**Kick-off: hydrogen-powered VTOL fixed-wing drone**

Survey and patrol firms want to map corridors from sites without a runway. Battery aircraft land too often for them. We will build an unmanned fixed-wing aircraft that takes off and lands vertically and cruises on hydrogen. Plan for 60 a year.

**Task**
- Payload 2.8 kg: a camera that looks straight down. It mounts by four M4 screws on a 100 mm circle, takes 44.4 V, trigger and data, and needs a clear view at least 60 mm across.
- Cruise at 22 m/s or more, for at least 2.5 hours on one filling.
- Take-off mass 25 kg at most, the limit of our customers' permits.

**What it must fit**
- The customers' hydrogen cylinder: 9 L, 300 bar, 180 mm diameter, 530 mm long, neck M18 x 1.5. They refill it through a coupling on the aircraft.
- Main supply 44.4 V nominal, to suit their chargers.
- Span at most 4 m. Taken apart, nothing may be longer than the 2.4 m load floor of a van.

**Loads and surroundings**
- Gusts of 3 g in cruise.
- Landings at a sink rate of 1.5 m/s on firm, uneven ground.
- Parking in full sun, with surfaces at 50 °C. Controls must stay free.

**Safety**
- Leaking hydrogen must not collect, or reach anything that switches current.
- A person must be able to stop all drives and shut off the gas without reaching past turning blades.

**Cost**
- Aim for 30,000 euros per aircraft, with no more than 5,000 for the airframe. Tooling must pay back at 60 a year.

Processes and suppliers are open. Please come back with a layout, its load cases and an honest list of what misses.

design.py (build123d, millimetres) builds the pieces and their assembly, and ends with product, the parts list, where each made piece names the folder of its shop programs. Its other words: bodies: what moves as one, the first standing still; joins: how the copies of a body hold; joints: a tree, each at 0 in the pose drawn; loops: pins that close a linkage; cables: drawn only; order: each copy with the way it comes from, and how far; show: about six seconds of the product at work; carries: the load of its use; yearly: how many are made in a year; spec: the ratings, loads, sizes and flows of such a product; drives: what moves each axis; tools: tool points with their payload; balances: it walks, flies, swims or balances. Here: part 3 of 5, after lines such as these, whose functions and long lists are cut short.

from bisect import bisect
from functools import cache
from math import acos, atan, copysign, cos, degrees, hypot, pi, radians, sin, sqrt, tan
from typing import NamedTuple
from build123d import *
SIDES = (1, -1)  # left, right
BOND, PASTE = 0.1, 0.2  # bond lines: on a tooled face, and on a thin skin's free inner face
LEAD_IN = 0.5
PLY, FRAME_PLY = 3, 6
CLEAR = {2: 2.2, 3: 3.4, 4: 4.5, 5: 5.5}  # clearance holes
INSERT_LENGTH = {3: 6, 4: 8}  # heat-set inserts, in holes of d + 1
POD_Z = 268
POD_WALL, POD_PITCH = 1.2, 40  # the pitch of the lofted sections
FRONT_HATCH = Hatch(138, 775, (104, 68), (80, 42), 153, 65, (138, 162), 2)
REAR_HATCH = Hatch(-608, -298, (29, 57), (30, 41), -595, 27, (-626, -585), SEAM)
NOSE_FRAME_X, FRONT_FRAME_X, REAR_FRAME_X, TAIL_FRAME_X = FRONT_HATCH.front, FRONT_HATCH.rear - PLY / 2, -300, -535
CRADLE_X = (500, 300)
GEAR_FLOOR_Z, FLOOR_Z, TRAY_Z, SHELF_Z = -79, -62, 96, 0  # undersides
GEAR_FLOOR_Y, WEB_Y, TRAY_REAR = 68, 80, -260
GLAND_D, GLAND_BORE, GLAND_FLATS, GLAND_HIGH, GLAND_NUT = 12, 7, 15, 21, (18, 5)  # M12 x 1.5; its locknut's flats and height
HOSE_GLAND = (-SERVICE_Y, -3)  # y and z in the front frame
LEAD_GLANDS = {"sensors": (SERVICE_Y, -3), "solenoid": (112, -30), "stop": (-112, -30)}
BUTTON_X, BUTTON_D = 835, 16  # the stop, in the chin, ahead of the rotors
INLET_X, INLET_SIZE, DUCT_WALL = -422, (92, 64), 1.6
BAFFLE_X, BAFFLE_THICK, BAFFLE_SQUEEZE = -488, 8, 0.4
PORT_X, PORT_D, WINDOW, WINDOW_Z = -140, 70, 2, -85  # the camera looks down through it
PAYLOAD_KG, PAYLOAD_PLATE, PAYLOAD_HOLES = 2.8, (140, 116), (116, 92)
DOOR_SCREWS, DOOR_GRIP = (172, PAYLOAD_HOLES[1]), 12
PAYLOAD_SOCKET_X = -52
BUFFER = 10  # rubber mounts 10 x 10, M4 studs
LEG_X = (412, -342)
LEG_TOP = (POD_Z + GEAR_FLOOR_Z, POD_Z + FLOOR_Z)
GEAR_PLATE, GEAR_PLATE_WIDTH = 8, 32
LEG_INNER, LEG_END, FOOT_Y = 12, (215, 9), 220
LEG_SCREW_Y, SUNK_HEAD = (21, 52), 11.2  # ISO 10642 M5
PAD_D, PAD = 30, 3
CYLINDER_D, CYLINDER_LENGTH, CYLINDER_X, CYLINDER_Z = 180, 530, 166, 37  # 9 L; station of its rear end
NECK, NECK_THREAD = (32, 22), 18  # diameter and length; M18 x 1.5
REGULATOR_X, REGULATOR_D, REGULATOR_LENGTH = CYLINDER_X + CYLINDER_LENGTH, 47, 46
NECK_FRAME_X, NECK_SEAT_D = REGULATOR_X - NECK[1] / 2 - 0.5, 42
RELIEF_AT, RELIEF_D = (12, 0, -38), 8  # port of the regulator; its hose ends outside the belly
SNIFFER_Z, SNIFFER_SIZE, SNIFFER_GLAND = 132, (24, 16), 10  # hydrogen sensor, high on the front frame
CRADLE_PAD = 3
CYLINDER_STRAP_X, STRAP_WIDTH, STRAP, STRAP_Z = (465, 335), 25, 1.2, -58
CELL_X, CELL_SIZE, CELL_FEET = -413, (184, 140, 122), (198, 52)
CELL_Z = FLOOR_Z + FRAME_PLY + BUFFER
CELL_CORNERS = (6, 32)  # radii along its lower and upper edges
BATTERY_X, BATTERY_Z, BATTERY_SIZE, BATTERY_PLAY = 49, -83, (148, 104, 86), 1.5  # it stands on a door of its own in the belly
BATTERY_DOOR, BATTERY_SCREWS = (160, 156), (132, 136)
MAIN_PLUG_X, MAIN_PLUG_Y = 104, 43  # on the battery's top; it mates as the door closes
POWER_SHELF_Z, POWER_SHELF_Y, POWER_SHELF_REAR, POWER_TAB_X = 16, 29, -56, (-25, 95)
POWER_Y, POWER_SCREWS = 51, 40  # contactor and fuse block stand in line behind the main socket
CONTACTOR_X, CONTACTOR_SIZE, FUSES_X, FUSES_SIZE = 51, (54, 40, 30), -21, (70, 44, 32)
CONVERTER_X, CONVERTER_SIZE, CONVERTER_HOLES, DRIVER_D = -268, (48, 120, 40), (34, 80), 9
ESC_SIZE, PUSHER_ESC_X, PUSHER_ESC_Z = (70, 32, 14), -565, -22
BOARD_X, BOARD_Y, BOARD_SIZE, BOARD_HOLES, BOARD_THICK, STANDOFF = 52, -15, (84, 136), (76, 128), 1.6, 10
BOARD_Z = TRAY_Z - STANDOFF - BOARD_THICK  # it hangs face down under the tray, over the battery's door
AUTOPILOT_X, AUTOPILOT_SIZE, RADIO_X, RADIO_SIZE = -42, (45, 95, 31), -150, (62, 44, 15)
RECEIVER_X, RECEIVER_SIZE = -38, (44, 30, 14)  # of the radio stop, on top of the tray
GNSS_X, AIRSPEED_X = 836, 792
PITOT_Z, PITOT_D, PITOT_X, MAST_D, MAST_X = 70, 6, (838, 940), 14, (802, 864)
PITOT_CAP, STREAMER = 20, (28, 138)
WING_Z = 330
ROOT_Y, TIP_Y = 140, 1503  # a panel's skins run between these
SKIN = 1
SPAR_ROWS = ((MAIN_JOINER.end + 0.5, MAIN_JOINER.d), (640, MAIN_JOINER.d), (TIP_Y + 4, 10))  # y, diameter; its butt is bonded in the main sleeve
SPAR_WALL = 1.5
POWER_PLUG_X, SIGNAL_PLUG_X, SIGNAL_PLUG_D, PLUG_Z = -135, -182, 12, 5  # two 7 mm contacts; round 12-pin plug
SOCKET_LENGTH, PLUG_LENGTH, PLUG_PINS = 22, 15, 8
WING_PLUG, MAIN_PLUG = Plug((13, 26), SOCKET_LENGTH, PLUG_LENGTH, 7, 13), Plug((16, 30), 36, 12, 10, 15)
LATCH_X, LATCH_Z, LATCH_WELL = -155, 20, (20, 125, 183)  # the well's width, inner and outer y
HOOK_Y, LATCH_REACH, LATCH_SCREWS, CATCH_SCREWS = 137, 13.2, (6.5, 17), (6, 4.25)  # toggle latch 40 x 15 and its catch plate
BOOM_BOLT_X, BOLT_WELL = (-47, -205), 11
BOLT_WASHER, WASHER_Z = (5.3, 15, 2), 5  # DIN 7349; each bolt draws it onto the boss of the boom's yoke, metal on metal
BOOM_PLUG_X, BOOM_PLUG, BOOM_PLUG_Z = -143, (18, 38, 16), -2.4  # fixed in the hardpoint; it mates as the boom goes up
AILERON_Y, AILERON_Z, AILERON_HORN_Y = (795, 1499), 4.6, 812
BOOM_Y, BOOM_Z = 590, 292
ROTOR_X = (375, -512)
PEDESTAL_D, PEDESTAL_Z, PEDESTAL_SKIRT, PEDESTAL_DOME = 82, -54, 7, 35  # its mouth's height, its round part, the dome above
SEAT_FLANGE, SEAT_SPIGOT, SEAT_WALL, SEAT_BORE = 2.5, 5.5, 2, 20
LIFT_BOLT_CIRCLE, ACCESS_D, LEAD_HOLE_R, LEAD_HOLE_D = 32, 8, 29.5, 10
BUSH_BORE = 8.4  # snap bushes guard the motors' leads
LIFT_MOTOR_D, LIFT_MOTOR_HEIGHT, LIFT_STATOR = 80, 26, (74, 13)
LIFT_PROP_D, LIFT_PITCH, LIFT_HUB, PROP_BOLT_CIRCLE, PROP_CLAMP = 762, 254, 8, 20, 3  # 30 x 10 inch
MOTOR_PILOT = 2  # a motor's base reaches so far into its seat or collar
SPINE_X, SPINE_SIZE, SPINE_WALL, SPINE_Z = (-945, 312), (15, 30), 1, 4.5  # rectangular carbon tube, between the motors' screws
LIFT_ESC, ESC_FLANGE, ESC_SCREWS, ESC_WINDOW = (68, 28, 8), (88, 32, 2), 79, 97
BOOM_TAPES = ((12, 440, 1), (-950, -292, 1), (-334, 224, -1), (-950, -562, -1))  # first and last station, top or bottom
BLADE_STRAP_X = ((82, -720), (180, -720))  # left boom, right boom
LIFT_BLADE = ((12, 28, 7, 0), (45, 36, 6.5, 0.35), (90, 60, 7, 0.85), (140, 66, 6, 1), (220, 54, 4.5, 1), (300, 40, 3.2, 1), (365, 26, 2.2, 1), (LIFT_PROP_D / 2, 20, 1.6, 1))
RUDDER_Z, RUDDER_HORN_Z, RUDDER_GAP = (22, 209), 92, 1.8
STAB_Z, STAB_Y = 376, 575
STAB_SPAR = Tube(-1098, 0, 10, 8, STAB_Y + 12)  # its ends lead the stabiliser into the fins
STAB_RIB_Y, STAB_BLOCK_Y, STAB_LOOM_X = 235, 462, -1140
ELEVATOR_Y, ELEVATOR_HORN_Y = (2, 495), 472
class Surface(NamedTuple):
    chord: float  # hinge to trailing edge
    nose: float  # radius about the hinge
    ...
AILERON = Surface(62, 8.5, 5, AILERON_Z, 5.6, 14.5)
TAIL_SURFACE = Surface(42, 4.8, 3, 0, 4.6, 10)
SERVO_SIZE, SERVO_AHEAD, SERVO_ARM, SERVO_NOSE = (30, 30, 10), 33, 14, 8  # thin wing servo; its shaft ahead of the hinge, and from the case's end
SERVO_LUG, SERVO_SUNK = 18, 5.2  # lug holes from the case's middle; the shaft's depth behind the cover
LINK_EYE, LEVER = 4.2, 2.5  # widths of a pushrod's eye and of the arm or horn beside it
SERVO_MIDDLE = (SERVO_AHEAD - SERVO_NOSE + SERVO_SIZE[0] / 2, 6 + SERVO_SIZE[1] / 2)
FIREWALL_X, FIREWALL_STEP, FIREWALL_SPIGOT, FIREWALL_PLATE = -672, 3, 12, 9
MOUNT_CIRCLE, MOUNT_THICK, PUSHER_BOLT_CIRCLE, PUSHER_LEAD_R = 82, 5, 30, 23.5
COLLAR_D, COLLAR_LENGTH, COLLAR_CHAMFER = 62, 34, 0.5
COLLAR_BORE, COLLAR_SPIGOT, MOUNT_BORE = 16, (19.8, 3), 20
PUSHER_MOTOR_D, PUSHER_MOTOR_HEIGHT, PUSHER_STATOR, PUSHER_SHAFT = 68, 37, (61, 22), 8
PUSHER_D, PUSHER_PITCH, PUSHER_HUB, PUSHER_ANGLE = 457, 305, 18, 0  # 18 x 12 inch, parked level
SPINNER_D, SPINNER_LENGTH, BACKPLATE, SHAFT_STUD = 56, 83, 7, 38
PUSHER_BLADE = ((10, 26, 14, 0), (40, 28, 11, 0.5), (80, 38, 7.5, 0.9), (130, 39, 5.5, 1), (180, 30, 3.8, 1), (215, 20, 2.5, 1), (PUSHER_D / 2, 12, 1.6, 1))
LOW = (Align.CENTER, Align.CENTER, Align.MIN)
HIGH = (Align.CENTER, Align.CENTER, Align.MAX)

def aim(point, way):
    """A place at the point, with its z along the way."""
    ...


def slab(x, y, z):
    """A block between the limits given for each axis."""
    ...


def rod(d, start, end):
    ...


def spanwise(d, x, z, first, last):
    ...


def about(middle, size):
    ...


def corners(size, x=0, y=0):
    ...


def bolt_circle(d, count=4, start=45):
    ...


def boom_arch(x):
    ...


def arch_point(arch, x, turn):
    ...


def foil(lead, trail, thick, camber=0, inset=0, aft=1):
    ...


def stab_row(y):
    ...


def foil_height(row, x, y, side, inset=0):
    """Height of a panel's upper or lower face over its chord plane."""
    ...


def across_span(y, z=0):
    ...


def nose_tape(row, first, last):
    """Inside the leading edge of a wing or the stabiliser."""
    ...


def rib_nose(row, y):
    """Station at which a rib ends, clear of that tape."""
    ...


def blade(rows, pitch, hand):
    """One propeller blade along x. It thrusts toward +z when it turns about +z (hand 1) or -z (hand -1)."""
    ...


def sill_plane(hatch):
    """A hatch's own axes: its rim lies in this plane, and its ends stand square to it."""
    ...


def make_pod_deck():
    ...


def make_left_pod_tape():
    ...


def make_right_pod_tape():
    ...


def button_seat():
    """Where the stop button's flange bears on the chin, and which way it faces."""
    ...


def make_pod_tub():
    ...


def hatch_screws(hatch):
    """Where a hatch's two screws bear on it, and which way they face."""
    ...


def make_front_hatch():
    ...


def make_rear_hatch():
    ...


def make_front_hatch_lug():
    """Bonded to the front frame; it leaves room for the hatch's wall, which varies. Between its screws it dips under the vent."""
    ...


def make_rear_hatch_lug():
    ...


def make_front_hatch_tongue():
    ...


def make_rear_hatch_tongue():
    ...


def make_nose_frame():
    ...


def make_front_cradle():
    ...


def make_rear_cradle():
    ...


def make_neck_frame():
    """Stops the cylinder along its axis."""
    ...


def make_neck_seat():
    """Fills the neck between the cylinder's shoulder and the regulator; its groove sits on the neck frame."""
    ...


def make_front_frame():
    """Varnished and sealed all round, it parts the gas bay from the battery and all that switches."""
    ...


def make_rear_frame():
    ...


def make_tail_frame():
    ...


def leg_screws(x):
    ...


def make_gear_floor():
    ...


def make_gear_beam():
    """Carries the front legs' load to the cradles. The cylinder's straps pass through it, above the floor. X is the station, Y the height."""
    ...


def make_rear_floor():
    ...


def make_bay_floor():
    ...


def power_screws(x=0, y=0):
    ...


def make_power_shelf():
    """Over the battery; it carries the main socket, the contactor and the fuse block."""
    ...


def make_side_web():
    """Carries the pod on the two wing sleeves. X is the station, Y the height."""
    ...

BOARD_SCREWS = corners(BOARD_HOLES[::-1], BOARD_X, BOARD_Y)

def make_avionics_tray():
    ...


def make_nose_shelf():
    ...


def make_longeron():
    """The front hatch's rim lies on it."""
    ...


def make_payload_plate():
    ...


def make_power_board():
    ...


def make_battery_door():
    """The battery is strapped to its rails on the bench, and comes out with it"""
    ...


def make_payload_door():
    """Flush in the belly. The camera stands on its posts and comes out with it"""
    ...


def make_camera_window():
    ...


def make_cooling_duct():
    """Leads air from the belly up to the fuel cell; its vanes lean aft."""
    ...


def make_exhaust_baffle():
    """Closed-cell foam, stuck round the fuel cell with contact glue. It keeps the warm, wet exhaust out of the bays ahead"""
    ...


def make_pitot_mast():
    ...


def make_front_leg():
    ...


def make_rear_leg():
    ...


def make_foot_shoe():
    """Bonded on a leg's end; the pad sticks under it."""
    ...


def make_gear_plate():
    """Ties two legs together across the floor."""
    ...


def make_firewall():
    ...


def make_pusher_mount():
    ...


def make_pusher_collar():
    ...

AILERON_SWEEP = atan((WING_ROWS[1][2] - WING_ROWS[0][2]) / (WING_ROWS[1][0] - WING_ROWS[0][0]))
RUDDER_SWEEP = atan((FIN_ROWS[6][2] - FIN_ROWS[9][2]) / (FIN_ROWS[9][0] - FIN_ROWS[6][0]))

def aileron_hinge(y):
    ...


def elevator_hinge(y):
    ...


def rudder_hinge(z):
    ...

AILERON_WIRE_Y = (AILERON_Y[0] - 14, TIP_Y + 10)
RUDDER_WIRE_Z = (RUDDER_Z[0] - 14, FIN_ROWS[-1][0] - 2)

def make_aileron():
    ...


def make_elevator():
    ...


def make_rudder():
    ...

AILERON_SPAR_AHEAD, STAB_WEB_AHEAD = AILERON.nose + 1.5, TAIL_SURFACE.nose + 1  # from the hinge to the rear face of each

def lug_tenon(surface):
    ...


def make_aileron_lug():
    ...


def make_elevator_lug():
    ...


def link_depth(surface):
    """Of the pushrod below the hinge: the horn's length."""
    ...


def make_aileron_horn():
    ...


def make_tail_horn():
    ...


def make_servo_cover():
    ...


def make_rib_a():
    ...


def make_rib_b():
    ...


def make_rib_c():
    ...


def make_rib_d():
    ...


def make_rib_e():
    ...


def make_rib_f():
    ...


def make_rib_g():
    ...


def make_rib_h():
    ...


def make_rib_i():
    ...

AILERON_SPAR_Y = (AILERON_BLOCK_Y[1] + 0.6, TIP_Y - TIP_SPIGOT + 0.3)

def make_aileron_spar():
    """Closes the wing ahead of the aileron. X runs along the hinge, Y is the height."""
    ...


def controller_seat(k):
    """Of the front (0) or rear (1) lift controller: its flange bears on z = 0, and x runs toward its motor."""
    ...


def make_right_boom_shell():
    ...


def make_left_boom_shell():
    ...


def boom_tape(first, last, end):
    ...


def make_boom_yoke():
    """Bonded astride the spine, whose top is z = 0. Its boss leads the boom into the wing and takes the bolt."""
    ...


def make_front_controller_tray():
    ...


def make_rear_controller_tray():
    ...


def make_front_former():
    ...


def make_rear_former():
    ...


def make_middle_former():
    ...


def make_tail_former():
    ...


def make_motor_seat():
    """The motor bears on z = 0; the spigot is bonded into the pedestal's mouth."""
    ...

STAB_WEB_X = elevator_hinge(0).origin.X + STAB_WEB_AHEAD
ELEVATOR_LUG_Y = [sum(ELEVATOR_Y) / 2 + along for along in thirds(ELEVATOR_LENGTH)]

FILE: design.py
def stab_rib(bearing):
    with BuildPart() as rib:
        with BuildSketch():
            add(Face(foil(*stab_row(0), SKIN + PASTE, 0.8)))
            with Locations((elevator_hinge(0).origin.X if bearing else STAB_WEB_X + PLY, 0)):
                Rectangle(60, 60, align=(Align.MAX, Align.CENTER), mode=Mode.SUBTRACT)
                if bearing:
                    Circle(TAIL_SURFACE.nose - 1)
                    Circle((TAIL_SURFACE.wire + BOND) / 2, mode=Mode.SUBTRACT)
            with Locations((rib_nose(stab_row, 0), 0)):
                Rectangle(60, 60, align=(Align.MIN, Align.CENTER), mode=Mode.SUBTRACT)
            with Locations((STAB_SPAR.x, 0)):
                Circle((STAB_SPAR.d + BOND) / 2, mode=Mode.SUBTRACT)
        extrude(amount=PLY, dir=(0, 0, 1))
    return rib.part


def make_stabiliser_rib():
    return stab_rib(False)


def make_stabiliser_centre_rib():
    return stab_rib(True)


def make_stabiliser_tape():
    return nose_tape(stab_row, 1 - STAB_BLOCK_Y, STAB_BLOCK_Y - 1)


def make_stabiliser_web():
    """X runs outward from the stabiliser's middle, Y is the height."""
    with BuildPart() as web:
        with BuildSketch():
            with Locations((PLY / 2, 0)):
                Rectangle(STAB_BLOCK_Y - PLY / 2, 2 * foil_height(stab_row, STAB_WEB_X, 0, 1, SKIN + BOND), align=(Align.MIN, Align.CENTER))
            with Locations(*[(y, 0) for y in ELEVATOR_LUG_Y]):
                Rectangle(PLY + 2 * BOND, lug_tenon(TAIL_SURFACE) + 2 * BOND, mode=Mode.SUBTRACT)
        extrude(amount=PLY)
    return web.part


# ================================================================ Bought pieces: fasteners

CAP_HEAD = {3: (5.5, 3, 2.5), 4: (7, 4, 3), 5: (8.5, 5, 4)}  # ISO 4762: diameter, height, key
BUTTON_HEAD = {3: (5.7, 1.65, 2), 4: (7.6, 2.2, 2.5)}  # ISO 7380
NUT = {2: (4, 1.6, 2.2), 4: (7, 3.2, 5), 8: (13, 6.8, 9.2)}  # ISO 10511: across flats, height of the hexagon and over all
PROP_WASHER = (8.1, 34, 3)  # wide enough for a wooden hub
ANCHOR_D, ANCHOR_HIGH = 15, 5


def hexagon(across, bottom, top):
    with BuildPart() as prism:
        with BuildSketch(Plane.XY.offset(bottom)):
            RegularPolygon(across / 2, 6, major_radius=False)
        extrude(amount=top - bottom)
    return prism.part


@cache
def screw(d, length, button=False):
    head, high, key = (BUTTON_HEAD if button else CAP_HEAD)[d]
    with BuildPart() as part:
        Cylinder(head / 2, high, align=LOW)
        fillet(part.edges().sort_by(Axis.Z)[-1], high * (0.8 if button else 0.1))
        add(hexagon(key, high * 0.4, high), mode=Mode.SUBTRACT)
        Cylinder(d / 2, length, align=HIGH)
    return part.part


@cache
def make_leg_screw():
    with BuildPart() as part:
        Cone(2.5, SUNK_HEAD / 2, SUNK_HEAD / 2 - 2.5, align=HIGH)
        Cylinder(2.5, 20, align=HIGH)
        add(hexagon(3, -2, 0), mode=Mode.SUBTRACT)
    return part.part


@cache
def make_tapping_screw():
    with BuildPart() as part:
        Cylinder(2.1, 1.8, align=LOW)
        fillet(part.edges().sort_by(Axis.Z)[-1], 0.7)
        with Locations((0, 0, 1.8)), PolarLocations(0, 2, angular_range=180):
            Box(2.2, 0.5, 1.6, mode=Mode.SUBTRACT)
        Cylinder(1.1, 4.7, align=HIGH)
        with Locations((0, 0, -4.7)):
            Cone(0.2, 1.1, 1.8, align=HIGH)
    return part.part


@cache
def nut(d):
    across, flats, high = NUT[d]
    with BuildPart() as part:
        add(hexagon(across, 0, flats))
        Cylinder(0.45 * across, high, align=LOW)
        Hole(d / 2)
    return part.part


@cache
def make_anchor_nut():
    """Its base is bonded on z = 0, where no spanner reaches."""
    with BuildPart() as part:
        Cylinder(ANCHOR_D / 2, 1, align=LOW)
        add(hexagon(NUT[4][0], 0, ANCHOR_HIGH))
        Hole(2)
    return part.part


@cache
def ring(bore, d, high):
    with BuildPart() as part:
        Cylinder(d / 2, high, align=LOW)
        Hole(bore / 2)
    return part.part


@cache
def insert(d):
    with BuildPart() as part:
        Cylinder((d + 1) / 2, INSERT_LENGTH[d], align=HIGH)
        Hole(d / 2)
    return part.part


@cache
def lead_bush(d, grip):
    """Its flange bears on z = 0."""
    with BuildPart() as part:
        Cylinder(d / 2 + 1, 1, align=LOW)
        Cylinder(d / 2, grip, align=HIGH)
        Hole(BUSH_BORE / 2)
    return part.part


def make_gland():
    """Seals a lead or hose in the front frame; it bears on z = 0."""
    with BuildPart() as gland:
        Cylinder(GLAND_FLATS / 2 - 0.3, GLAND_HIGH, align=LOW)
        fillet(gland.edges().sort_by(Axis.Z)[-1], 3)
        add([hexagon(GLAND_FLATS, *span) for span in ((0, 5), (6, 13.5))])
        Cylinder(GLAND_D / 2, PLY + GLAND_NUT[1], align=HIGH)
        Hole(GLAND_BORE / 2)
    return gland.part


def make_gland_nut():
    with BuildPart() as locknut:
        add(hexagon(GLAND_NUT[0], -PLY - GLAND_NUT[1], -PLY))
        Hole(GLAND_D / 2)
    return locknut.part


@cache
def make_standoff():
    with BuildPart() as part:
        add(hexagon(5.5, 0, STANDOFF))
        Hole(1.5)
    return part.part


@cache
def make_mount_stud():
    with BuildPart() as part:
        Cylinder(BUFFER / 2 - 0.3, 1, align=LOW)
        Cylinder(2, BUFFER, align=HIGH)
    return part.part


@cache
def make_mount_rubber():
    with BuildPart() as part:
        with Locations((0, 0, BUFFER / 2)):
            Cylinder(BUFFER / 2, BUFFER - 2)
    return part.part


@cache
def make_foot_pad():
    with BuildPart() as part:
        Cone(PAD_D / 2 - 2.4, PAD_D / 2, PAD, align=HIGH)
    return part.part


LATCH_SHEET, BAIL_D, BAIL_Z = 0.8, 1.8, 3.6


@cache
def make_latch():
    reach = LATCH_REACH + BAIL_D / 2
    with BuildPart() as latch:
        add(slab((-21, 3), (-4.7, 4.7), (0, LATCH_SHEET)))
        with BuildSketch(Plane.XZ):
            Polygon((3, 0), (3.8, 6), (1.5, 8.8), (-25, 8.8), (-25, 8), (-7, 2), (-3, 0), align=None)
        extrude(amount=4.7, both=True)
        add(slab((-30, 5), (-3.9, 3.9), (LATCH_SHEET, 8)), mode=Mode.SUBTRACT)
        with BuildSketch(Plane.XY.offset(BAIL_Z - BAIL_D / 2)):
            with Locations(((reach - 4) / 2, 0)):
                RectangleRounded(reach + 4 + BAIL_D, 15, 3)
                RectangleRounded(reach + 4 - BAIL_D, 15 - 2 * BAIL_D, 1.2, mode=Mode.SUBTRACT)
            with Locations((-4, 0)):
                Rectangle(4, 7.8, mode=Mode.SUBTRACT)
        extrude(amount=BAIL_D)
        with Locations(*[(-back, 0, 9) for back in LATCH_SCREWS]):
            CounterBoreHole(1.35, 2.4, 9 - LATCH_SHEET)
    return latch.part


@cache
def make_latch_catch():
    top = BAIL_Z + BAIL_D / 2 + 0.3
    with BuildPart() as catch:
        add(slab((0, 9.5), (-7.5, 7.5), (0, LATCH_SHEET)))
        with BuildSketch(Plane.XZ):
            Polygon((0, 0), (0, top), (1.6, top), (1.6, top + LATCH_SHEET), (-LATCH_SHEET, top + LATCH_SHEET), (-LATCH_SHEET, 0), align=None)
        extrude(amount=3.75, both=True)
        with Locations(*[(CATCH_SCREWS[0], side * CATCH_SCREWS[1], 0) for side in SIDES]):
            Hole(1.35)
    return catch.part


# ================================================================ Bought pieces: carbon tubes and rods

@cache
def carbon_tube(tube, length):
    """Along y from 0, with a lead-in at both ends."""
    with BuildPart() as part:
        add(spanwise(tube.d, 0, 0, 0, length))
        chamfer(part.edges().filter_by(GeomType.CIRCLE), (tube.d - tube.bore) / 4)
        add(spanwise(tube.bore, 0, 0, 0, length), mode=Mode.SUBTRACT)
    return part.part


@cache
def carbon_sleeve(tube, length, plugged=0):
    """Along y from 0. A bonded plug in a wing's rear sleeve keeps the joiner in the middle; it is one with the tube"""
    with BuildPart() as part:
        add(spanwise(tube.d, 0, 0, 0, length))
        with Locations(aim((0, 0, 0), (0, -1, 0)), *([] if plugged else [aim((0, length, 0), (0, 1, 0))])):
            CounterSinkHole(tube.bore / 2, tube.bore / 2 + LEAD_IN, length - plugged, 90)
    return part.part


@cache
def make_outer_spar():
    """Along y, where it lies in the left wing."""
    with BuildPart() as spar:
        with BuildSketch():
            Polygon(*[(d / 2, y) for y, d in SPAR_ROWS], *[(d / 2 - SPAR_WALL, y) for y, d in SPAR_ROWS[::-1]], align=None)
        revolve(axis=Axis.Y)
        chamfer(spar.faces().sort_by(Axis.Y)[0].outer_wire().edges(), LEAD_IN)
    return spar.part


@cache
def make_boom_spine():
    """Along x from its rear end."""
    with BuildPart() as spine:
        with BuildSketch(Plane.YZ):
            RectangleRounded(*SPINE_SIZE, 1.5)
            RectangleRounded(*(size - 2 * SPINE_WALL for size in SPINE_SIZE), 0.5, mode=Mode.SUBTRACT)
        extrude(amount=SPINE_X[1] - SPINE_X[0])
    return spine.part


@cache
def hinge_rod(surface, length):
    with BuildPart() as part:
        add(spanwise(surface.wire, 0, 0, 0, length))
    return part.part


# ================================================================ Bought pieces: drives

class Motor(NamedTuple):
    d: float
    high: float
    stator: tuple
    bolt_circle: float
    bearing: tuple  # bore, outside, width
    slots: int
    lid: float  # thickness of the bell's face
    pilot: float


MOTOR_BASE = 6
LIFT_MOTOR = Motor(LIFT_MOTOR_D, LIFT_MOTOR_HEIGHT, LIFT_STATOR, LIFT_BOLT_CIRCLE, (12, 21, 5), 24, 5, SEAT_BORE - 0.1)
PUSHER_MOTOR = Motor(PUSHER_MOTOR_D, PUSHER_MOTOR_HEIGHT, PUSHER_STATOR, PUSHER_BOLT_CIRCLE, (PUSHER_SHAFT, 19, 6), 12, 6, COLLAR_BORE - 0.1)
PROP_PILOT = 10


def bearing_heights(motor):
    return 1, motor.high - motor.lid - 0.7 - motor.bearing[2]


@cache
def motor_base(motor):
    """It bears on z = 0; the bell turns above it."""
    with BuildPart() as base:
        Cylinder(motor.d / 2 - 2, 2.5, align=LOW)
        with Locations(*bolt_circle(motor.d - 21, start=0)):
            Hole(5.5)
        Cylinder(motor.pilot / 2, MOTOR_PILOT, align=HIGH)
        chamfer(base.edges().sort_by(Axis.Z)[0], LEAD_IN)
        Cylinder(motor.bolt_circle / 2 + 5, MOTOR_BASE, align=LOW)
        Cylinder(motor.bearing[1] / 2 + 2, motor.high - motor.lid - 0.7, align=LOW)
        add(rod(motor.bearing[1] - 2.4, (0, 0, 0.8), (0, 0, motor.high)), mode=Mode.SUBTRACT)
        add([rod(motor.bearing[1], (0, 0, z), (0, 0, z + motor.bearing[2])) for z in bearing_heights(motor)], mode=Mode.SUBTRACT)
        add([rod(4, (*at, 0), (*at, MOTOR_BASE + 1)) for at in bolt_circle(motor.bolt_circle)], mode=Mode.SUBTRACT)
    return base.part


@cache
def motor_stator(motor):
    with BuildPart() as stator:
        with BuildSketch(Plane.XY.offset(MOTOR_BASE + 1)):
            Circle(motor.stator[0] / 2)
            Circle(motor.bearing[1] / 2 + 2, mode=Mode.SUBTRACT)
            with PolarLocations(motor.stator[0] / 2, motor.slots):
                Rectangle(22, 1.6, mode=Mode.SUBTRACT)
        extrude(amount=motor.stator[1])
    return stator.part

@cache
def motor_bell(motor):
    rim, inner, under = motor.d / 2, motor.stator[0] / 2 + 0.4, motor.high - motor.lid
    with BuildPart() as bell:
        with BuildSketch(Plane.XZ):
            Polygon((0, 1), (motor.bearing[0] / 2 - 0.02, 1), (motor.bearing[0] / 2 - 0.02, under), (inner, under), (inner, 3.5), (rim, 3.5), (rim, motor.high - 4.4),
                    (rim - 2, motor.high - 3.6), (17, motor.high - 1.8), (17, motor.high), (0, motor.high), align=None)
        revolve(axis=Axis.Z)
        with Locations(*bolt_circle(rim + 17, 6)):
            Hole(5.5)
        with Locations((0, 0, motor.high)):
            if motor is LIFT_MOTOR:
                Cylinder(PROP_PILOT / 2, LIFT_HUB - 2, align=LOW)
                with Locations(*bolt_circle(PROP_BOLT_CIRCLE)):
                    Hole(1.5)
            else:
                Cylinder(PUSHER_SHAFT / 2, SHAFT_STUD, align=LOW)
                with Locations((0, 0, SHAFT_STUD)):
                    Cylinder(2, 11, align=HIGH, mode=Mode.SUBTRACT)
    return bell.part


def propeller(rows, pitch, hand, hub_d, hub):
    one = blade(rows, pitch, hand)
    with BuildPart() as prop:
        add([one, one.rotate(Axis.Z, 180)])
        Cylinder(hub_d / 2, 3 * hub, mode=Mode.SUBTRACT)
        Cylinder(hub_d / 2 + 0.5, hub)
    return prop.part


@cache
def lift_propeller(hand):
    with BuildPart() as prop:
        add(propeller(LIFT_BLADE, LIFT_PITCH, hand, 35, LIFT_HUB))
        Hole(PROP_PILOT / 2 + 0.02)
        with Locations(*bolt_circle(PROP_BOLT_CIRCLE)):
            Hole(1.6)
    return prop.part


@cache
def make_propeller_clamp():
    with BuildPart() as clamp:
        Cylinder(15, PROP_CLAMP, align=LOW)
        chamfer(clamp.edges().sort_by(Axis.Z)[-1], 0.8)
        Hole(3)
        with Locations(*bolt_circle(PROP_BOLT_CIRCLE)):
            Hole(1.6)
    return clamp.part


def make_pusher_propeller():
    """It thrusts toward -z."""
    with BuildPart() as prop:
        add(propeller(PUSHER_BLADE, PUSHER_PITCH, 1, 36, PUSHER_HUB).rotate(Axis.X, 180))
        Hole(PUSHER_SHAFT / 2 + 0.05)
    return prop.part


def make_spinner_backplate():
    with BuildPart() as plate:
        Cylinder(SPINNER_D / 2, BACKPLATE - 2, align=LOW)
        Cylinder(SPINNER_D / 2 - 1.25, BACKPLATE, align=LOW)
        Hole(PUSHER_SHAFT / 2 + 0.05)
    return plate.part


SPINNER_SEAT = 73  # its screw's head, from the backplate's face


def make_spinner():
    radius = SPINNER_D / 2
    with BuildPart() as spinner:
        with BuildSketch(Plane.XZ):
            with BuildLine():
                ThreePointArc((radius, -2), (radius - 7.2, 43), (4.6, SPINNER_LENGTH))
                Polyline((4.6, SPINNER_LENGTH), (3.7, SPINNER_LENGTH), (3.7, SPINNER_SEAT), (2.1, SPINNER_SEAT), (2.1, SPINNER_SEAT - 5), (10, SPINNER_SEAT - 5))
                ThreePointArc((10, SPINNER_SEAT - 5), (radius - 6.4, 35), (radius - 1.2, 0))
                Polyline((radius - 1.2, 0), (radius - 1.2, -2), (radius, -2))
            make_face()
        revolve(axis=Axis.Z)
        with BuildSketch(Plane.YZ):  # openings for the blades
            RectangleRounded(33, 2 * PUSHER_HUB + 5, 6)
        extrude(amount=SPINNER_D, both=True, mode=Mode.SUBTRACT)
    return spinner.part


@cache
def make_pusher_controller():
    with BuildPart() as case:
        Box(*ESC_SIZE)
        fillet(case.edges().filter_by(Axis.X), 1.5)
        with Locations((0, 0, ESC_SIZE[2] / 2)), GridLocations(0, 4, 1, 6):
            Box(ESC_SIZE[0] - 16, 2, 5, mode=Mode.SUBTRACT)
    return case.part


@cache
def make_lift_controller():
    """Sealed; its finned flange bears on z = 0"""
    with BuildPart() as unit_case:
        add(case(LIFT_ESC, 2))
        with BuildSketch():
            RectangleRounded(*ESC_FLANGE[:2], 6)
            with GridLocations(ESC_SCREWS, 0, 2, 1):
                Circle(CLEAR[3] / 2, mode=Mode.SUBTRACT)
        extrude(amount=-ESC_FLANGE[2])
        with Locations((0, 0, -ESC_FLANGE[2])), GridLocations(0, 3.75, 1, 9):
            Box(LIFT_ESC[0], 1.2, 6, align=HIGH)
    return unit_case.part


ARM_Y = LINK_EYE / 2  # the faces of arm and horn that look at the pushrod


@cache
def make_servo_case():
    """Its shaft lies along y."""
    x, y = SERVO_MIDDLE[0] - SERVO_AHEAD, SERVO_MIDDLE[1]
    with BuildPart() as case:
        with Locations((x, y, 0)):
            Box(*SERVO_SIZE)
            fillet(case.edges().filter_by(Axis.Z), 1)
        with BuildSketch(Plane.XY.offset(-0.75)):
            with Locations((x, y)):
                RectangleRounded(2 * SERVO_LUG + 6, 8, 2)
                with GridLocations(2 * SERVO_LUG, 0, 2, 1):
                    Circle(1.2, mode=Mode.SUBTRACT)
        extrude(amount=1.5)
        add(spanwise(5.1, 0, 0, 0, 12), mode=Mode.SUBTRACT)
    return case.part


@cache
def make_servo_arm():
    """Output shaft and arm, which points along -z."""
    with BuildPart() as arm:
        with BuildSketch(across_span(ARM_Y)):
            Circle(3.8)
            Polygon((3.6, 0), (-3.6, 0), (-2.6, -SERVO_ARM), (2.6, -SERVO_ARM), align=None)
            with Locations((0, -SERVO_ARM)):
                Circle(2.8)
                Circle(1, mode=Mode.SUBTRACT)
        extrude(amount=-LEVER)
        add(spanwise(5, 0, 0, ARM_Y + 1, 11.9))
    return arm.part


@cache
def make_pushrod():
    with BuildPart() as link:
        add(rod(2, (0, 0, 0), (SERVO_AHEAD, 0, 0)))
        for x, way in ((0, 1), (SERVO_AHEAD, -1)):
            add([rod(3.4, (x, 0, 0), (x + 11 * way, 0, 0)), spanwise(6, x, 0, 0.1 - ARM_Y, ARM_Y - 0.1)])
            add(spanwise(3.08, x, 0, -5, 5), mode=Mode.SUBTRACT)
    return link.part


ARM_THREAD, HORN_THREAD = LEVER, 5


@cache
def link_screw(length):
    """Its shoulder bears on z = 0."""
    with BuildPart() as part:
        Cylinder(1, length, align=HIGH)
        Cylinder(1.5, LINK_EYE, align=LOW)
        with Locations((0, 0, LINK_EYE)):
            Cylinder(2.4, 1.8, align=LOW)
        add(hexagon(1.5, LINK_EYE + 0.6, LINK_EYE + 2), mode=Mode.SUBTRACT)
    return part.part


# ================================================================ Bought pieces: gas, power and avionics

DOME, NECK_DEPTH = 62, 20


def make_hydrogen_cylinder():
    """Along x from its rear end."""
    shoulder = CYLINDER_LENGTH - NECK[1]
    with BuildPart() as vessel:
        for inset, mode in ((0, Mode.ADD), (7, Mode.SUBTRACT)):
            with BuildSketch() as section:
                with Locations((DOME, 0), (shoulder - DOME, 0)):
                    Ellipse(DOME - inset, CYLINDER_D / 2 - inset)
                with Locations((shoulder / 2, 0)):
                    Rectangle(shoulder - 2 * DOME, CYLINDER_D - 2 * inset)
                split(bisect_by=Plane.XZ, keep=Keep.BOTTOM)
            revolve(section.sketch, Axis.X, mode=mode)
        add(rod(NECK[0], (shoulder - 6, 0, 0), (CYLINDER_LENGTH, 0, 0)))
        add(rod(NECK_THREAD, (shoulder - 12, 0, 0), (CYLINDER_LENGTH, 0, 0)), mode=Mode.SUBTRACT)
    return vessel.part


OUTLET_AT = (30, -36, 0)  # of the regulator


def make_regulator():
    """Screws into the neck; solenoid on top, filler at the side, relief port below."""
    x = OUTLET_AT[0]
    with BuildPart() as regulator:
        add(rod(REGULATOR_D, (0, 0, 0), (REGULATOR_LENGTH, 0, 0)))
        chamfer(regulator.edges().filter_by(GeomType.CIRCLE), 2)
        add([rod(NECK_THREAD, (-NECK_DEPTH, 0, 0), (0, 0, 0)), rod(22, (x, 0, 0), (x, 0, 44)), rod(11, (x, 0, 0), OUTLET_AT), rod(14, (x, 0, 0), (x, 40, 0)), rod(16, (RELIEF_AT[0], 0, 0), RELIEF_AT)])
        add([rod(4, (-NECK_DEPTH, 0, 0), (x + 2, 0, 0)), rod(3, (x, 0, 0), OUTLET_AT)], mode=Mode.SUBTRACT)
    return regulator.part


def make_cradle_pad():
    with BuildPart() as pad:
        with BuildSketch(Plane.YZ):
            Circle(CYLINDER_D / 2 + CRADLE_PAD)
            Circle(CYLINDER_D / 2, mode=Mode.SUBTRACT)
            Rectangle(2 * CYLINDER_D, CYLINDER_D, align=(Align.CENTER, Align.MIN), mode=Mode.SUBTRACT)
        extrude(amount=FRAME_PLY / 2, both=True)
    return pad.part


def band(inside, width=STRAP_WIDTH):
    """Webbing drawn round an outline in y and z."""
    with BuildPart() as strap:
        extrude(Plane.YZ * (offset(inside, STRAP) - inside), width / 2, dir=(1, 0, 0), both=True)
    return strap.part


def make_cylinder_strap():
    y, drop = GEAR_FLOOR_Y, CYLINDER_Z - STRAP_Z
    turn = acos(CYLINDER_D / 2 / hypot(y, drop)) + atan(y / drop)
    touch = CYLINDER_D / 2 * sin(turn), -CYLINDER_D / 2 * cos(turn)
    with BuildSketch() as inside:
        with BuildLine():
            Polyline((-touch[0], touch[1]), (-y, -drop), (y, -drop), touch)
            ThreePointArc(touch, (0, CYLINDER_D / 2), (-touch[0], touch[1]))
        make_face()
    with BuildPart() as strap:
        add(band(inside.sketch))
        add(slab(about(0, STRAP_WIDTH + 7), (-17, 17), (CYLINDER_D / 2 + 0.5, CYLINDER_D / 2 + 9)))  # cam buckle
    return strap.part


def make_battery_strap():
    with BuildSketch() as inside:
        with Locations((0, -PLY)):
            Rectangle(BATTERY_SIZE[1], BATTERY_SIZE[2] + PLY, align=(Align.CENTER, Align.MIN))
    return band(inside.sketch)


CELL_FOOT = 3
GAS_INLET = (CELL_SIZE[0] / 2 - 30, -CELL_SIZE[1] / 2 - 4, 41)
PURGE_OUTLET = (-CELL_SIZE[0] / 2 - 6, -48, 18)


def make_fuel_cell():
    """Air enters from below and leaves through two fans in its rear face."""
    long, wide, high = CELL_SIZE
    with BuildPart() as cell:
        Box(*CELL_SIZE, align=LOW)
        fillet(cell.edges().filter_by(Axis.X).group_by(Axis.Z)[-1], CELL_CORNERS[1])
        fillet(cell.edges().filter_by(Axis.X).group_by(Axis.Z)[0], CELL_CORNERS[0])
        with BuildSketch():
            RectangleRounded(CELL_FEET[0] + 14, CELL_FEET[1] + 16, 6)
            with Locations(*corners(CELL_FEET)):
                Circle(CLEAR[4] / 2, mode=Mode.SUBTRACT)
        extrude(amount=CELL_FOOT)
        with Locations((INLET_X - CELL_X, 0, 0)), GridLocations(8, 0, 11, 1):
            Box(4, INLET_SIZE[1] - 4, 16, mode=Mode.SUBTRACT)
        with BuildSketch(Plane.YZ.offset(-long / 2)):
            with Locations(*[(side * wide / 4, high / 2) for side in SIDES]):
                Circle(30)
                Circle(12, mode=Mode.SUBTRACT)
                with PolarLocations(21, 7):
                    Rectangle(22, 2, rotation=25, mode=Mode.SUBTRACT)
        extrude(amount=14, mode=Mode.SUBTRACT)
        add([rod(11, (GAS_INLET[0], 0, GAS_INLET[2]), GAS_INLET), rod(8, (-long / 2, *PURGE_OUTLET[1:]), PURGE_OUTLET)])
    return cell.part


UNIT_THREAD = 9  # depth of the M4 holes under converter, contactor and fuse block


def make_converter():
    with BuildPart() as case:
        Box(*CONVERTER_SIZE, align=LOW)
        with Locations((0, 0, CONVERTER_SIZE[2])), GridLocations(0, 7, 1, 11):
            Box(CONVERTER_SIZE[0], 4, 16, mode=Mode.SUBTRACT)
        with Locations(*corners(CONVERTER_HOLES)):
            Hole(2, UNIT_THREAD)
    return case.part


def case(size, radius):
    with BuildPart() as part:
        Box(*size, align=LOW)
        fillet(part.edges().filter_by(Axis.Z), radius)
        chamfer(part.faces().sort_by(Axis.Z)[-1].edges(), 1)
    return part.part


def power_unit(size):
    with BuildPart() as part:
        add(case(size, 3))
        with Locations(*power_screws()):
            Hole(2, UNIT_THREAD)
    return part.part


def make_hydrogen_sensor():
    """It bears on z = 0; its potted gland passes the front frame."""
    with BuildPart() as sensor:
        Cylinder(SNIFFER_SIZE[0] / 2, SNIFFER_SIZE[1], align=LOW)
        chamfer(sensor.edges().sort_by(Axis.Z)[-1], 2)
        Cylinder(SNIFFER_GLAND / 2, 2 * PLY, align=HIGH)
    return sensor.part


def make_autopilot():
    long, wide, high = AUTOPILOT_SIZE
    with BuildPart() as pilot:
        add([case((long, wide, high / 2), 4), case((long - 6, long - 6, high), 3)])
    return pilot.part


def make_radio():
    long, _, high = RADIO_SIZE
    with BuildPart() as radio:
        add(case(RADIO_SIZE, 3))
        add([rod(8, (0, 12, high / 2), (-long / 2 - 12, 12, high / 2)), rod(5, (0, 12, high / 2), (-long / 2 - 40, 12, high / 2))])  # stub aerial
    return radio.part


GNSS_SIZE, AIRSPEED_SIZE = (54, 16), (18, 24, 12)


def make_gnss_receiver():
    with BuildPart() as puck:
        Cylinder(GNSS_SIZE[0] / 2, GNSS_SIZE[1], align=LOW)
        fillet(puck.edges().sort_by(Axis.Z)[-1], 6)
    return puck.part


BUTTON_DEPTH = 20


def make_safety_button():
    """Its flange bears on z = 0."""
    with BuildPart() as button:
        Cylinder(BUTTON_D / 2 - BOND, BUTTON_DEPTH, align=HIGH)
        Cylinder(BUTTON_D / 2 + 1.5, 2, align=LOW)
        Cylinder(BUTTON_D / 2 - 1.5, 4, align=LOW)
    return button.part


def plug_body(kind, first, last):
    """Along y. The cut corners key it."""
    with BuildPart() as body:
        add(slab(about(0, kind.size[0]), (first, last), about(0, kind.size[1])))
        chamfer(body.edges().filter_by(Axis.Y).group_by(Axis.Z)[-1], 2.5)
    return body.part


@cache
def power_socket(kind):
    with BuildPart() as socket:
        add(plug_body(kind, -kind.socket, 0))
        add([spanwise(kind.pin, 0, side * kind.pitch / 2, -PLUG_PINS - 1, 0) for side in SIDES], mode=Mode.SUBTRACT)
    return socket.part


@cache
def power_plug(kind):
    with BuildPart() as plug:
        add(plug_body(kind, 0, kind.plug))
        add([spanwise(kind.pin, 0, side * kind.pitch / 2, -PLUG_PINS, 0) for side in SIDES])
        chamfer(plug.edges().group_by(Axis.Y)[0], 2 * LEAD_IN)
    return plug.part


@cache
def round_socket(d, length):
    with BuildPart() as socket:
        add(spanwise(d, 0, 0, -length, 0))
        add([spanwise(d - 4, 0, 0, -PLUG_PINS - 1, 0), slab((-0.9, 0.9), (-PLUG_PINS - 1, 0), (0, d / 2 - 1))], mode=Mode.SUBTRACT)
    return socket.part


@cache
def round_plug(d, length):
    with BuildPart() as plug:
        add([spanwise(d, 0, 0, 0, length), spanwise(d - 4, 0, 0, -PLUG_PINS, 0)])
        chamfer(plug.edges().sort_by(Axis.Y)[0], LEAD_IN)
        add(slab((-0.8, 0.8), (1 - PLUG_PINS, 0), (0, d / 2 - 1.1)))
    return plug.part


def boom_pins(length):
    """Two power contacts, and the signal insert between them."""
    return [rod(d, (0, y, 0), (0, y, -length)) for d, y in ((WING_PLUG.pin, -WING_PLUG.pitch), (10, 0), (WING_PLUG.pin, WING_PLUG.pitch))]


@cache
def make_boom_plug():
    """It meets its socket at z = 0."""
    with BuildPart() as plug:
        add([case(BOOM_PLUG, 1.5), *boom_pins(PLUG_PINS)])
        chamfer(plug.edges().group_by(Axis.Z)[0], 2 * LEAD_IN)
    return plug.part


@cache
def make_boom_socket():
    with BuildPart() as socket:
        Box(*BOOM_PLUG, align=HIGH)
        fillet(socket.edges().filter_by(Axis.Z), 1.5)
        add(boom_pins(PLUG_PINS + 1), mode=Mode.SUBTRACT)
    return socket.part


def make_pitot_tube():
    """Along x from its rear end."""
    length = PITOT_X[1] - PITOT_X[0]
    with BuildPart() as tube:
        add(rod(PITOT_D, (0, 0, 0), (length, 0, 0)))
        fillet(tube.edges().sort_by(Axis.X)[-1], 1.8)
        add(rod(2, (0, 0, 0), (length, 0, 0)), mode=Mode.SUBTRACT)
    return tube.part


# ================================================================ Bought pieces: taken off before flight

def make_pitot_cover():
    """The tube's tip lies at its origin."""
    with BuildPart() as cover:
        add(rod(PITOT_D + 3, (-PITOT_CAP, 0, 0), (3, 0, 0)))
        fillet(cover.edges().sort_by(Axis.X)[-1], 2.5)
        with BuildSketch(Plane.YZ.offset(6 - PITOT_CAP)):
            RectangleRounded(*STREAMER, 3, align=(Align.CENTER, Align.MAX))
        extrude(amount=1.5)
        add(rod(PITOT_D, (-PITOT_CAP, 0, 0), (0, 0, 0)), mode=Mode.SUBTRACT)
    return cover.part


MOTOR_Z = PEDESTAL_Z - SEAT_FLANGE  # the lift motors hang from here
BLADE_Z = MOTOR_Z - LIFT_MOTOR_HEIGHT - LIFT_HUB / 2


TAB_Y, TAB_Z, TAB_LAP = 33, BLADE_Z - 8, 14  # a strap's ends, under the blade


def blade_strap(x):
    """Webbing over the boom; its ends hang beside a blade."""
    half = [max((arch_point(boom_arch, s, pi * k / 20) for s in about(x, STRAP_WIDTH)), key=lambda p: p.Z * sin(pi * k / 20) + p.Y * cos(pi * k / 20)) for k in range(11)]
    over = [(p.Z, p.Y) for p in half[::-1]] + [(-p.Z, p.Y) for p in half[1:]]
    with BuildSketch() as inside:
        with BuildLine():
            Spline(over)
            Polyline(over[-1], (-TAB_Y, TAB_Z + TAB_LAP), (-TAB_Y, TAB_Z), (TAB_Y, TAB_Z), (TAB_Y, TAB_Z + TAB_LAP), over[0])
        make_face()
    with BuildPart() as strap:
        add(band(inside.sketch))
        split(bisect_by=Plane.XY.offset(TAB_Z + 0.01), keep=Keep.TOP)
    return strap.part


@cache
def make_strap_tab():
    """The strap's hook-and-loop end, which closes it under the blade."""
    with BuildSketch() as inside:
        with Locations((0, TAB_Z)):
            Rectangle(2 * (TAB_Y + STRAP), 2 * TAB_LAP, align=(Align.CENTER, Align.MIN))
    with BuildPart() as tab:
        add(band(inside.sketch))
        add(slab(about(0, STRAP_WIDTH), (-TAB_Y - STRAP, 2 * TAB_Y), (TAB_Z - 2 * STRAP, TAB_Z + TAB_LAP)), mode=Mode.INTERSECT)
    return tab.part


# ================================================================ Places

POD, WING, STAB = Pos(0, 0, POD_Z), Pos(0, 0, WING_Z), Pos(0, 0, STAB_Z)
BOOM = {side: Pos(0, side * BOOM_Y, BOOM_Z) for side in SIDES}
WORD, NUMBER = {1: "Left", -1: "Right"}, {1: 1, -1: 2}
FLIP = Rot(180, 0, 0)
PUSHER = POD * Plane((FIREWALL_X, 0, 0), x_dir=(0, 1, 0), z_dir=(-1, 0, 0)).location
PUSHER_BASE = PUSHER * Pos(0, 0, MOUNT_THICK + COLLAR_LENGTH)
PUSHER_FACE = PUSHER_BASE * Pos(0, 0, PUSHER_MOTOR_HEIGHT + BACKPLATE) * Rot(0, 0, -PUSHER_ANGLE)  # the propeller bears on it
ROTORS = [(f"{end} {WORD[side].lower()} rotor", side, x) for side in SIDES for end, x in zip(("front", "rear"), ROTOR_X)]
LIFT_BASES = [BOOM[side] * Pos(x, 0, MOTOR_Z) * FLIP for _, side, x in ROTORS]
LIFT_HUBS = [BOOM[side] * Pos(x, 0, BLADE_Z) for _, side, x in ROTORS]
BOOM_PLUGS = [WING * Pos(BOOM_PLUG_X, side * BOOM_Y, BOOM_PLUG_Z) for side in SIDES]
BOOM_WASHERS = [WING * Pos(x, side * BOOM_Y, WASHER_Z) for side in SIDES for x in BOOM_BOLT_X]
CONTROLLER_SEATS = [BOOM[side] * controller_seat(k) for side in SIDES for k in (0, 1)]
BAY_TOP, TRAY_TOP, SHELF_TOP, PAYLOAD_Z = FLOOR_Z + PLY, TRAY_Z + PLY, SHELF_Z + PLY, FLOOR_Z + BUFFER
MOUNTS = [  # rubber mounts: place, thickness of what lies on each
    *[(POD * Pos(*at, FLOOR_Z), PLY) for at in corners(PAYLOAD_HOLES, PORT_X)],
    *[(POD * Pos(*at, CELL_Z - BUFFER), CELL_FOOT) for at in corners(CELL_FEET, CELL_X)]]
DOOR_SPOTS = corners(DOOR_SCREWS, PORT_X) + corners(BATTERY_SCREWS, BATTERY_X)
ANCHORS = [*[POD * Pos(*at, BAY_TOP) for at in DOOR_SPOTS], *[POD * Pos(*at, FLOOR_Z) * FLIP for at in corners(CELL_FEET, CELL_X)]]
POWER_TOP, MAIN_PLUG_Z = POWER_SHELF_Z + FRAME_PLY, BATTERY_Z + BATTERY_SIZE[2] + MAIN_PLUG.plug
MAIN_SOCKET = POD * Plane((MAIN_PLUG_X, MAIN_PLUG_Y, MAIN_PLUG_Z), x_dir=(0, -1, 0), z_dir=(1, 0, 0)).location
BOARD = Pos(BOARD_X, BOARD_Y, TRAY_Z - STANDOFF) * FLIP * Rot(0, 0, 90)  # in the pod


def outboard(side):
    """Turns +y toward the tip on that side."""
    return Rot(0, 0, 90 - 90 * side)


def reflected(plane, side, base):
    """A plane of the left side, on either side of the aircraft."""
    origin, x_dir, z_dir = (Vector(v.X, side * v.Y, v.Z) for v in (plane.origin, plane.x_dir, plane.z_dir))
    return base * Plane(origin, x_dir=x_dir, z_dir=z_dir).location


def frame_at(x, base=POD, thick=FRAME_PLY):
    return base * Plane.YZ.offset(x - thick / 2).location


GLAND_SEATS = [frame_at(FRONT_FRAME_X + PLY / 2, thick=0) * Pos(*at) for at in (HOSE_GLAND, *LEAD_GLANDS.values())]


def rib_at(y, side, base=WING, thick=PLY):
    return base * across_span(side * (y + thick / 2) + thick / 2).location


def tube_at(tube, y, side=1, base=WING):
    return base * Pos(tube.x, side * y, tube.z) * outboard(side)


def root_plug(x, side):
    return WING * Pos(x, side * ROOT_Y, PLUG_Z) * outboard(side)


def aileron_middle(side):
    return reflected(aileron_hinge(sum(AILERON_Y) / 2), side, WING)


def aileron_spar_at(side):
    hinge = reflected(aileron_hinge(AILERON_SPAR_Y[0]), side, WING)
    return hinge * Pos(AILERON_SPAR_AHEAD + PLY / 2, 0, -AILERON_Z) * Rot(90, 90 * side, 0) * Pos(0, 0, -PLY / 2)


def hatch_fasteners(sunk=0):
    return [POD * aim(point - way * sunk, way) for hatch in (FRONT_HATCH, REAR_HATCH) for point, way in hatch_screws(hatch)]


def latch_at(x, y, side):
    """On the floor of the latch's well, with +x toward the pod."""
    return WING * Pos(x, side * y, LATCH_Z) * Rot(0, 0, -90 * side)


class Control(NamedTuple):
    """A control surface with its servo. hand: the side of the pushrod on which the servo lies."""
    name: str
    copy: str
    horn: str
    holder: str
    hinge: Location
    surface: Surface
    hand: int
    throw: int

    @property
    def shaft(self):
        return self.hinge * Pos(SERVO_AHEAD, 0, SERVO_SUNK - self.surface.cover)

    def link(self, x, y=0):
        return self.hinge * Pos(x, self.hand * y, -link_depth(self.surface))

    def sunk(self, spots, depth):
        return [self.hinge * Pos(*at, depth - self.surface.cover) * FLIP for at in spots(self.hand)]


CONTROLS = [
    *[Control(f"{WORD[s].lower()} aileron", f"Aileron-{NUMBER[s]}", f"Aileron horn-{NUMBER[s]}", f"{WORD[s]} aileron block-1",
              reflected(aileron_hinge(AILERON_HORN_Y), s, WING), AILERON, -s, 20) for s in SIDES],
    *[Control(f"{WORD[s].lower()} elevator", f"Elevator-{NUMBER[s]}", f"Tail horn-{NUMBER[s]}", f"{WORD[s]} stabiliser block-1",
              reflected(elevator_hinge(ELEVATOR_HORN_Y), s, STAB), TAIL_SURFACE, s, 25) for s in SIDES],
    *[Control(f"{WORD[s].lower()} rudder", f"Rudder-{NUMBER[s]}", f"Tail horn-{NUMBER[s] + 2}", f"{WORD[s]} fin-1",
              reflected(rudder_hinge(RUDDER_HORN_Z), s, BOOM[s]), TAIL_SURFACE, -s, 25) for s in SIDES]]
AILERON_WIRE = (AILERON_WIRE_Y[1] - AILERON_WIRE_Y[0]) / cos(AILERON_SWEEP)
RUDDER_WIRE = (RUDDER_WIRE_Z[1] - RUDDER_WIRE_Z[0]) / cos(RUDDER_SWEEP)

if __name__ == "__main__":
    front_leg, rear_leg, gear_plate, longeron, side_web = make_front_leg(), make_rear_leg(), make_gear_plate(), make_longeron(), make_side_web()
    rib_a, rib_b, rib_c, rib_d, rib_e = make_rib_a(), make_rib_b(), make_rib_c(), make_rib_d(), make_rib_e()
    rib_f, rib_g, rib_h, rib_i, gear_beam, foot_shoe = make_rib_f(), make_rib_g(), make_rib_h(), make_rib_i(), make_gear_beam(), make_foot_shoe()
    front_tray, rear_tray, middle_former, tail_former, boom_yoke = make_front_controller_tray(), make_rear_controller_tray(), make_middle_former(), make_tail_former(), make_boom_yoke()
    boom_tapes, gland, gland_nut = [boom_tape(*run) for run in BOOM_TAPES], make_gland(), make_gland_nut()
    aileron, aileron_horn, aileron_spar, tail_horn, servo_cover = make_aileron(), make_aileron_horn(), make_aileron_spar(), make_tail_horn(), make_servo_cover()
    left_shell, right_shell, front_former, rear_former, motor_seat = make_left_boom_shell(), make_right_boom_shell(), make_front_former(), make_rear_former(), make_motor_seat()
    elevator, rudder, stabiliser_rib, stabiliser_web = make_elevator(), make_rudder(), make_stabiliser_rib(), make_stabiliser_web()
    aileron_lug, elevator_lug = make_aileron_lug(), make_elevator_lug()
    cradle_pad, cylinder_strap, rear_strap = make_cradle_pad(), make_cylinder_strap(), blade_strap(BLADE_STRAP_X[0][1])
    assembly = Compound(children=[
        POD * make_pod_tub(),  # Pod tub-1
        POD * make_pod_deck(),  # Pod deck-1
        POD * make_left_pod_tape(),  # Left pod tape-1
        POD * make_right_pod_tape(),  # Right pod tape-1
        POD * sill_plane(FRONT_HATCH).location * make_front_hatch(),  # Front hatch-1
        POD * sill_plane(REAR_HATCH).location * make_rear_hatch(),  # Rear hatch-1
        POD * make_front_hatch_lug(),  # Front hatch lug-1
        POD * make_rear_hatch_lug(),  # Rear hatch lug-1
        POD * make_front_hatch_tongue(),  # Front hatch tongue-1
        POD * make_rear_hatch_tongue(),  # Rear hatch tongue-1
        *[place * insert(3) for place in hatch_fasteners(POD_WALL + 0.3)],  # Hatch insert
        *[place * screw(3, 8, True) for place in hatch_fasteners()],  # Hatch screw
        frame_at(NOSE_FRAME_X) * make_nose_frame(),  # Nose frame-1
        frame_at(CRADLE_X[0]) * make_front_cradle(),  # Front cradle-1
        frame_at(CRADLE_X[1]) * make_rear_cradle(),  # Rear cradle-1
        frame_at(NECK_FRAME_X) * make_neck_frame(),  # Neck frame-1
        frame_at(NECK_FRAME_X, thick=0) * Pos(0, CYLINDER_Z) * make_neck_seat(),  # Neck seat-1
        frame_at(FRONT_FRAME_X, thick=PLY) * make_front_frame(),  # Front frame-1
        *[place * gland for place in GLAND_SEATS],  # Gland
        *[place * gland_nut for place in GLAND_SEATS],  # Gland nut
        frame_at(FRONT_FRAME_X, thick=PLY) * Pos(0, SNIFFER_Z, PLY) * make_hydrogen_sensor(),  # Hydrogen sensor-1
        frame_at(REAR_FRAME_X) * make_rear_frame(),  # Rear frame-1
        frame_at(TAIL_FRAME_X) * make_tail_frame(),  # Tail frame-1
        POD * Pos(0, 0, GEAR_FLOOR_Z) * make_gear_floor(),  # Gear floor-1
        *[rib_at(GEAR_FLOOR_Y - FRAME_PLY, side, POD, FRAME_PLY) * gear_beam for side in SIDES],  # Gear beam
        POD * Pos(0, 0, FLOOR_Z) * make_bay_floor(),  # Bay floor-1
        POD * Pos(0, 0, FLOOR_Z) * make_rear_floor(),  # Rear floor-1
        *[rib_at(WEB_Y - PLY, side, POD) * side_web for side in SIDES],  # Side web
        POD * Pos(0, 0, TRAY_Z) * make_avionics_tray(),  # Avionics tray-1
        POD * Pos(0, 0, SHELF_Z) * make_nose_shelf(),  # Nose shelf-1
        POD * sill_plane(FRONT_HATCH).location * Pos(0, 0, -FRAME_PLY) * longeron,  # Longeron-1
        POD * sill_plane(FRONT_HATCH).location * FLIP * longeron,  # Longeron-2
        POD * make_cooling_duct(),  # Cooling duct-1
        *[place * make_anchor_nut() for place in ANCHORS],  # Anchor nut
        POD * make_payload_door(),  # Payload door-1
        POD * make_battery_door(),  # Battery door-1
        *[POD * Pos(*at, FLOOR_Z - DOOR_GRIP) * FLIP * screw(4, 20) for at in DOOR_SPOTS],  # Door screw
        POD * Pos(PAYLOAD_SOCKET_X, 0, FLOOR_Z) * Rot(-90, 0, 0) * round_socket(SIGNAL_PLUG_D, SOCKET_LENGTH),  # Payload socket-1
        *[place * insert(4) for place, _ in MOUNTS[:4]],  # Door insert
        POD * Pos(PORT_X, 0, WINDOW_Z) * make_camera_window(),  # Camera window-1
        POD * Pos(PORT_X, 0, PAYLOAD_Z) * make_payload_plate(),  # Payload plate-1
        *[place * make_mount_rubber() for place, _ in MOUNTS],  # Rubber mount
        *[place * make_mount_stud() for place, _ in MOUNTS],  # Lower mount stud
        *[place * Pos(0, 0, BUFFER) * FLIP * make_mount_stud() for place, _ in MOUNTS],  # Upper mount stud
        *[place * Pos(0, 0, BUFFER + over) * nut(4) for place, over in MOUNTS],  # Mount nut

        *[Pos(LEG_X[0], 0, 0) * outboard(side) * front_leg for side in SIDES],  # Front leg
        *[Pos(LEG_X[1], 0, 0) * outboard(side) * rear_leg for side in SIDES],  # Rear leg
        *[Pos(x, 0, 0) * outboard(side) * foot_shoe for x in LEG_X for side in SIDES],  # Foot shoe
        *[Pos(x, side * FOOT_Y, PAD) * make_foot_pad() for x in LEG_X for side in SIDES],  # Foot pad
        *[Pos(x, 0, top + FRAME_PLY) * gear_plate for x, top in zip(LEG_X, LEG_TOP)],  # Gear plate
        *[Pos(*at, top + FRAME_PLY + GEAR_PLATE) * make_leg_screw() for x, top in zip(LEG_X, LEG_TOP) for at in leg_screws(x)],  # Leg screw

        POD * Pos(CYLINDER_X, 0, CYLINDER_Z) * make_hydrogen_cylinder(),  # Hydrogen cylinder-1
        POD * Pos(REGULATOR_X, 0, CYLINDER_Z) * make_regulator(),  # Gas regulator-1
        *[POD * Pos(x, 0, CYLINDER_Z) * cradle_pad for x in CRADLE_X],  # Cradle pad
        *[POD * Pos(x, 0, CYLINDER_Z) * cylinder_strap for x in CYLINDER_STRAP_X],  # Cylinder strap
        POD * Pos(CELL_X, 0, CELL_Z) * make_fuel_cell(),  # Fuel cell-1
        frame_at(BAFFLE_X, thick=BAFFLE_THICK) * make_exhaust_baffle(),  # Exhaust baffle-1
        POD * Pos(CONVERTER_X, 0, BAY_TOP) * make_converter(),  # Converter-1
        *[POD * Pos(*at, FLOOR_Z) * FLIP * screw(4, 10, True) for at in corners(CONVERTER_HOLES, CONVERTER_X)],  # Converter screw

        POD * Pos(0, 0, POWER_SHELF_Z) * make_power_shelf(),  # Power shelf-1
        POD * Pos(CONTACTOR_X, POWER_Y, POWER_TOP) * power_unit(CONTACTOR_SIZE),  # Contactor-1
        POD * Pos(FUSES_X, POWER_Y, POWER_TOP) * power_unit(FUSES_SIZE),  # Fuse block-1
        *[POD * Pos(*at, POWER_SHELF_Z) * FLIP * screw(4, 12, True) for x in (CONTACTOR_X, FUSES_X) for at in power_screws(x, POWER_Y)],  # Shelf screw
        POD * Pos(BATTERY_X, 0, BATTERY_Z) * case(BATTERY_SIZE, 4),  # Battery-1
        POD * Pos(BATTERY_X, 0, BATTERY_Z) * make_battery_strap(),  # Battery strap-1
        MAIN_SOCKET * power_socket(MAIN_PLUG),  # Main socket-1
        MAIN_SOCKET * power_plug(MAIN_PLUG),  # Main plug-1
        POD * aim(*button_seat()) * make_safety_button(),  # Safety button-1
        POD * BOARD * make_power_board(),  # Power board-1
        *[POD * Pos(*at, TRAY_Z - STANDOFF) * make_standoff() for at in BOARD_SCREWS],  # Standoff
        *[POD * Pos(*at, TRAY_TOP) * screw(3, 6, True) for at in BOARD_SCREWS],  # Standoff screw
        *[POD * Pos(*at, BOARD_Z) * FLIP * screw(3, 6, True) for at in BOARD_SCREWS],  # Board screw
        POD * Pos(AUTOPILOT_X, 0, TRAY_Z) * FLIP * make_autopilot(),  # Autopilot-1
        POD * Pos(RADIO_X, 0, TRAY_Z) * FLIP * make_radio(),  # Data radio-1
        POD * Pos(RECEIVER_X, 0, TRAY_TOP) * case(RECEIVER_SIZE, 3),  # Stop receiver-1
        POD * Pos(GNSS_X, 0, SHELF_TOP) * make_gnss_receiver(),  # GNSS receiver-1
        POD * Pos(AIRSPEED_X, 0, SHELF_TOP) * case(AIRSPEED_SIZE, 2),  # Airspeed sensor-1
        POD * make_pitot_mast(),  # Pitot mast-1
        POD * Pos(PITOT_X[0], 0, PITOT_Z) * make_pitot_tube(),  # Pitot tube-1
        POD * Pos(PITOT_X[1], 0, PITOT_Z) * make_pitot_cover(),  # Pitot cover-1

        POD * make_firewall(),  # Firewall-1
        *[PUSHER * Pos(*at) * insert(4) for at in bolt_circle(MOUNT_CIRCLE)],  # Firewall insert
        PUSHER * make_pusher_mount(),  # Pusher mount-1
        *[PUSHER * Pos(*at) * FLIP * lead_bush(LEAD_HOLE_D, MOUNT_THICK) for at in ((0, PUSHER_LEAD_R), (PUSHER_LEAD_R, 0))],  # Pusher lead bush
        *[PUSHER * Pos(*at, MOUNT_THICK) * screw(4, 12) for at in bolt_circle(MOUNT_CIRCLE)],  # Mount screw
        PUSHER * Pos(0, 0, MOUNT_THICK) * make_pusher_collar(),  # Pusher collar-1
        *[PUSHER * Pos(*at) * FLIP * screw(4, 45) for at in bolt_circle(PUSHER_BOLT_CIRCLE)],  # Pusher motor screw
        PUSHER_BASE * motor_base(PUSHER_MOTOR),  # Pusher motor base-1
        PUSHER_BASE * motor_stator(PUSHER_MOTOR),  # Pusher motor stator-1
        *[PUSHER_BASE * Pos(0, 0, z) * ring(*PUSHER_MOTOR.bearing) for z in bearing_heights(PUSHER_MOTOR)],  # Pusher motor bearing
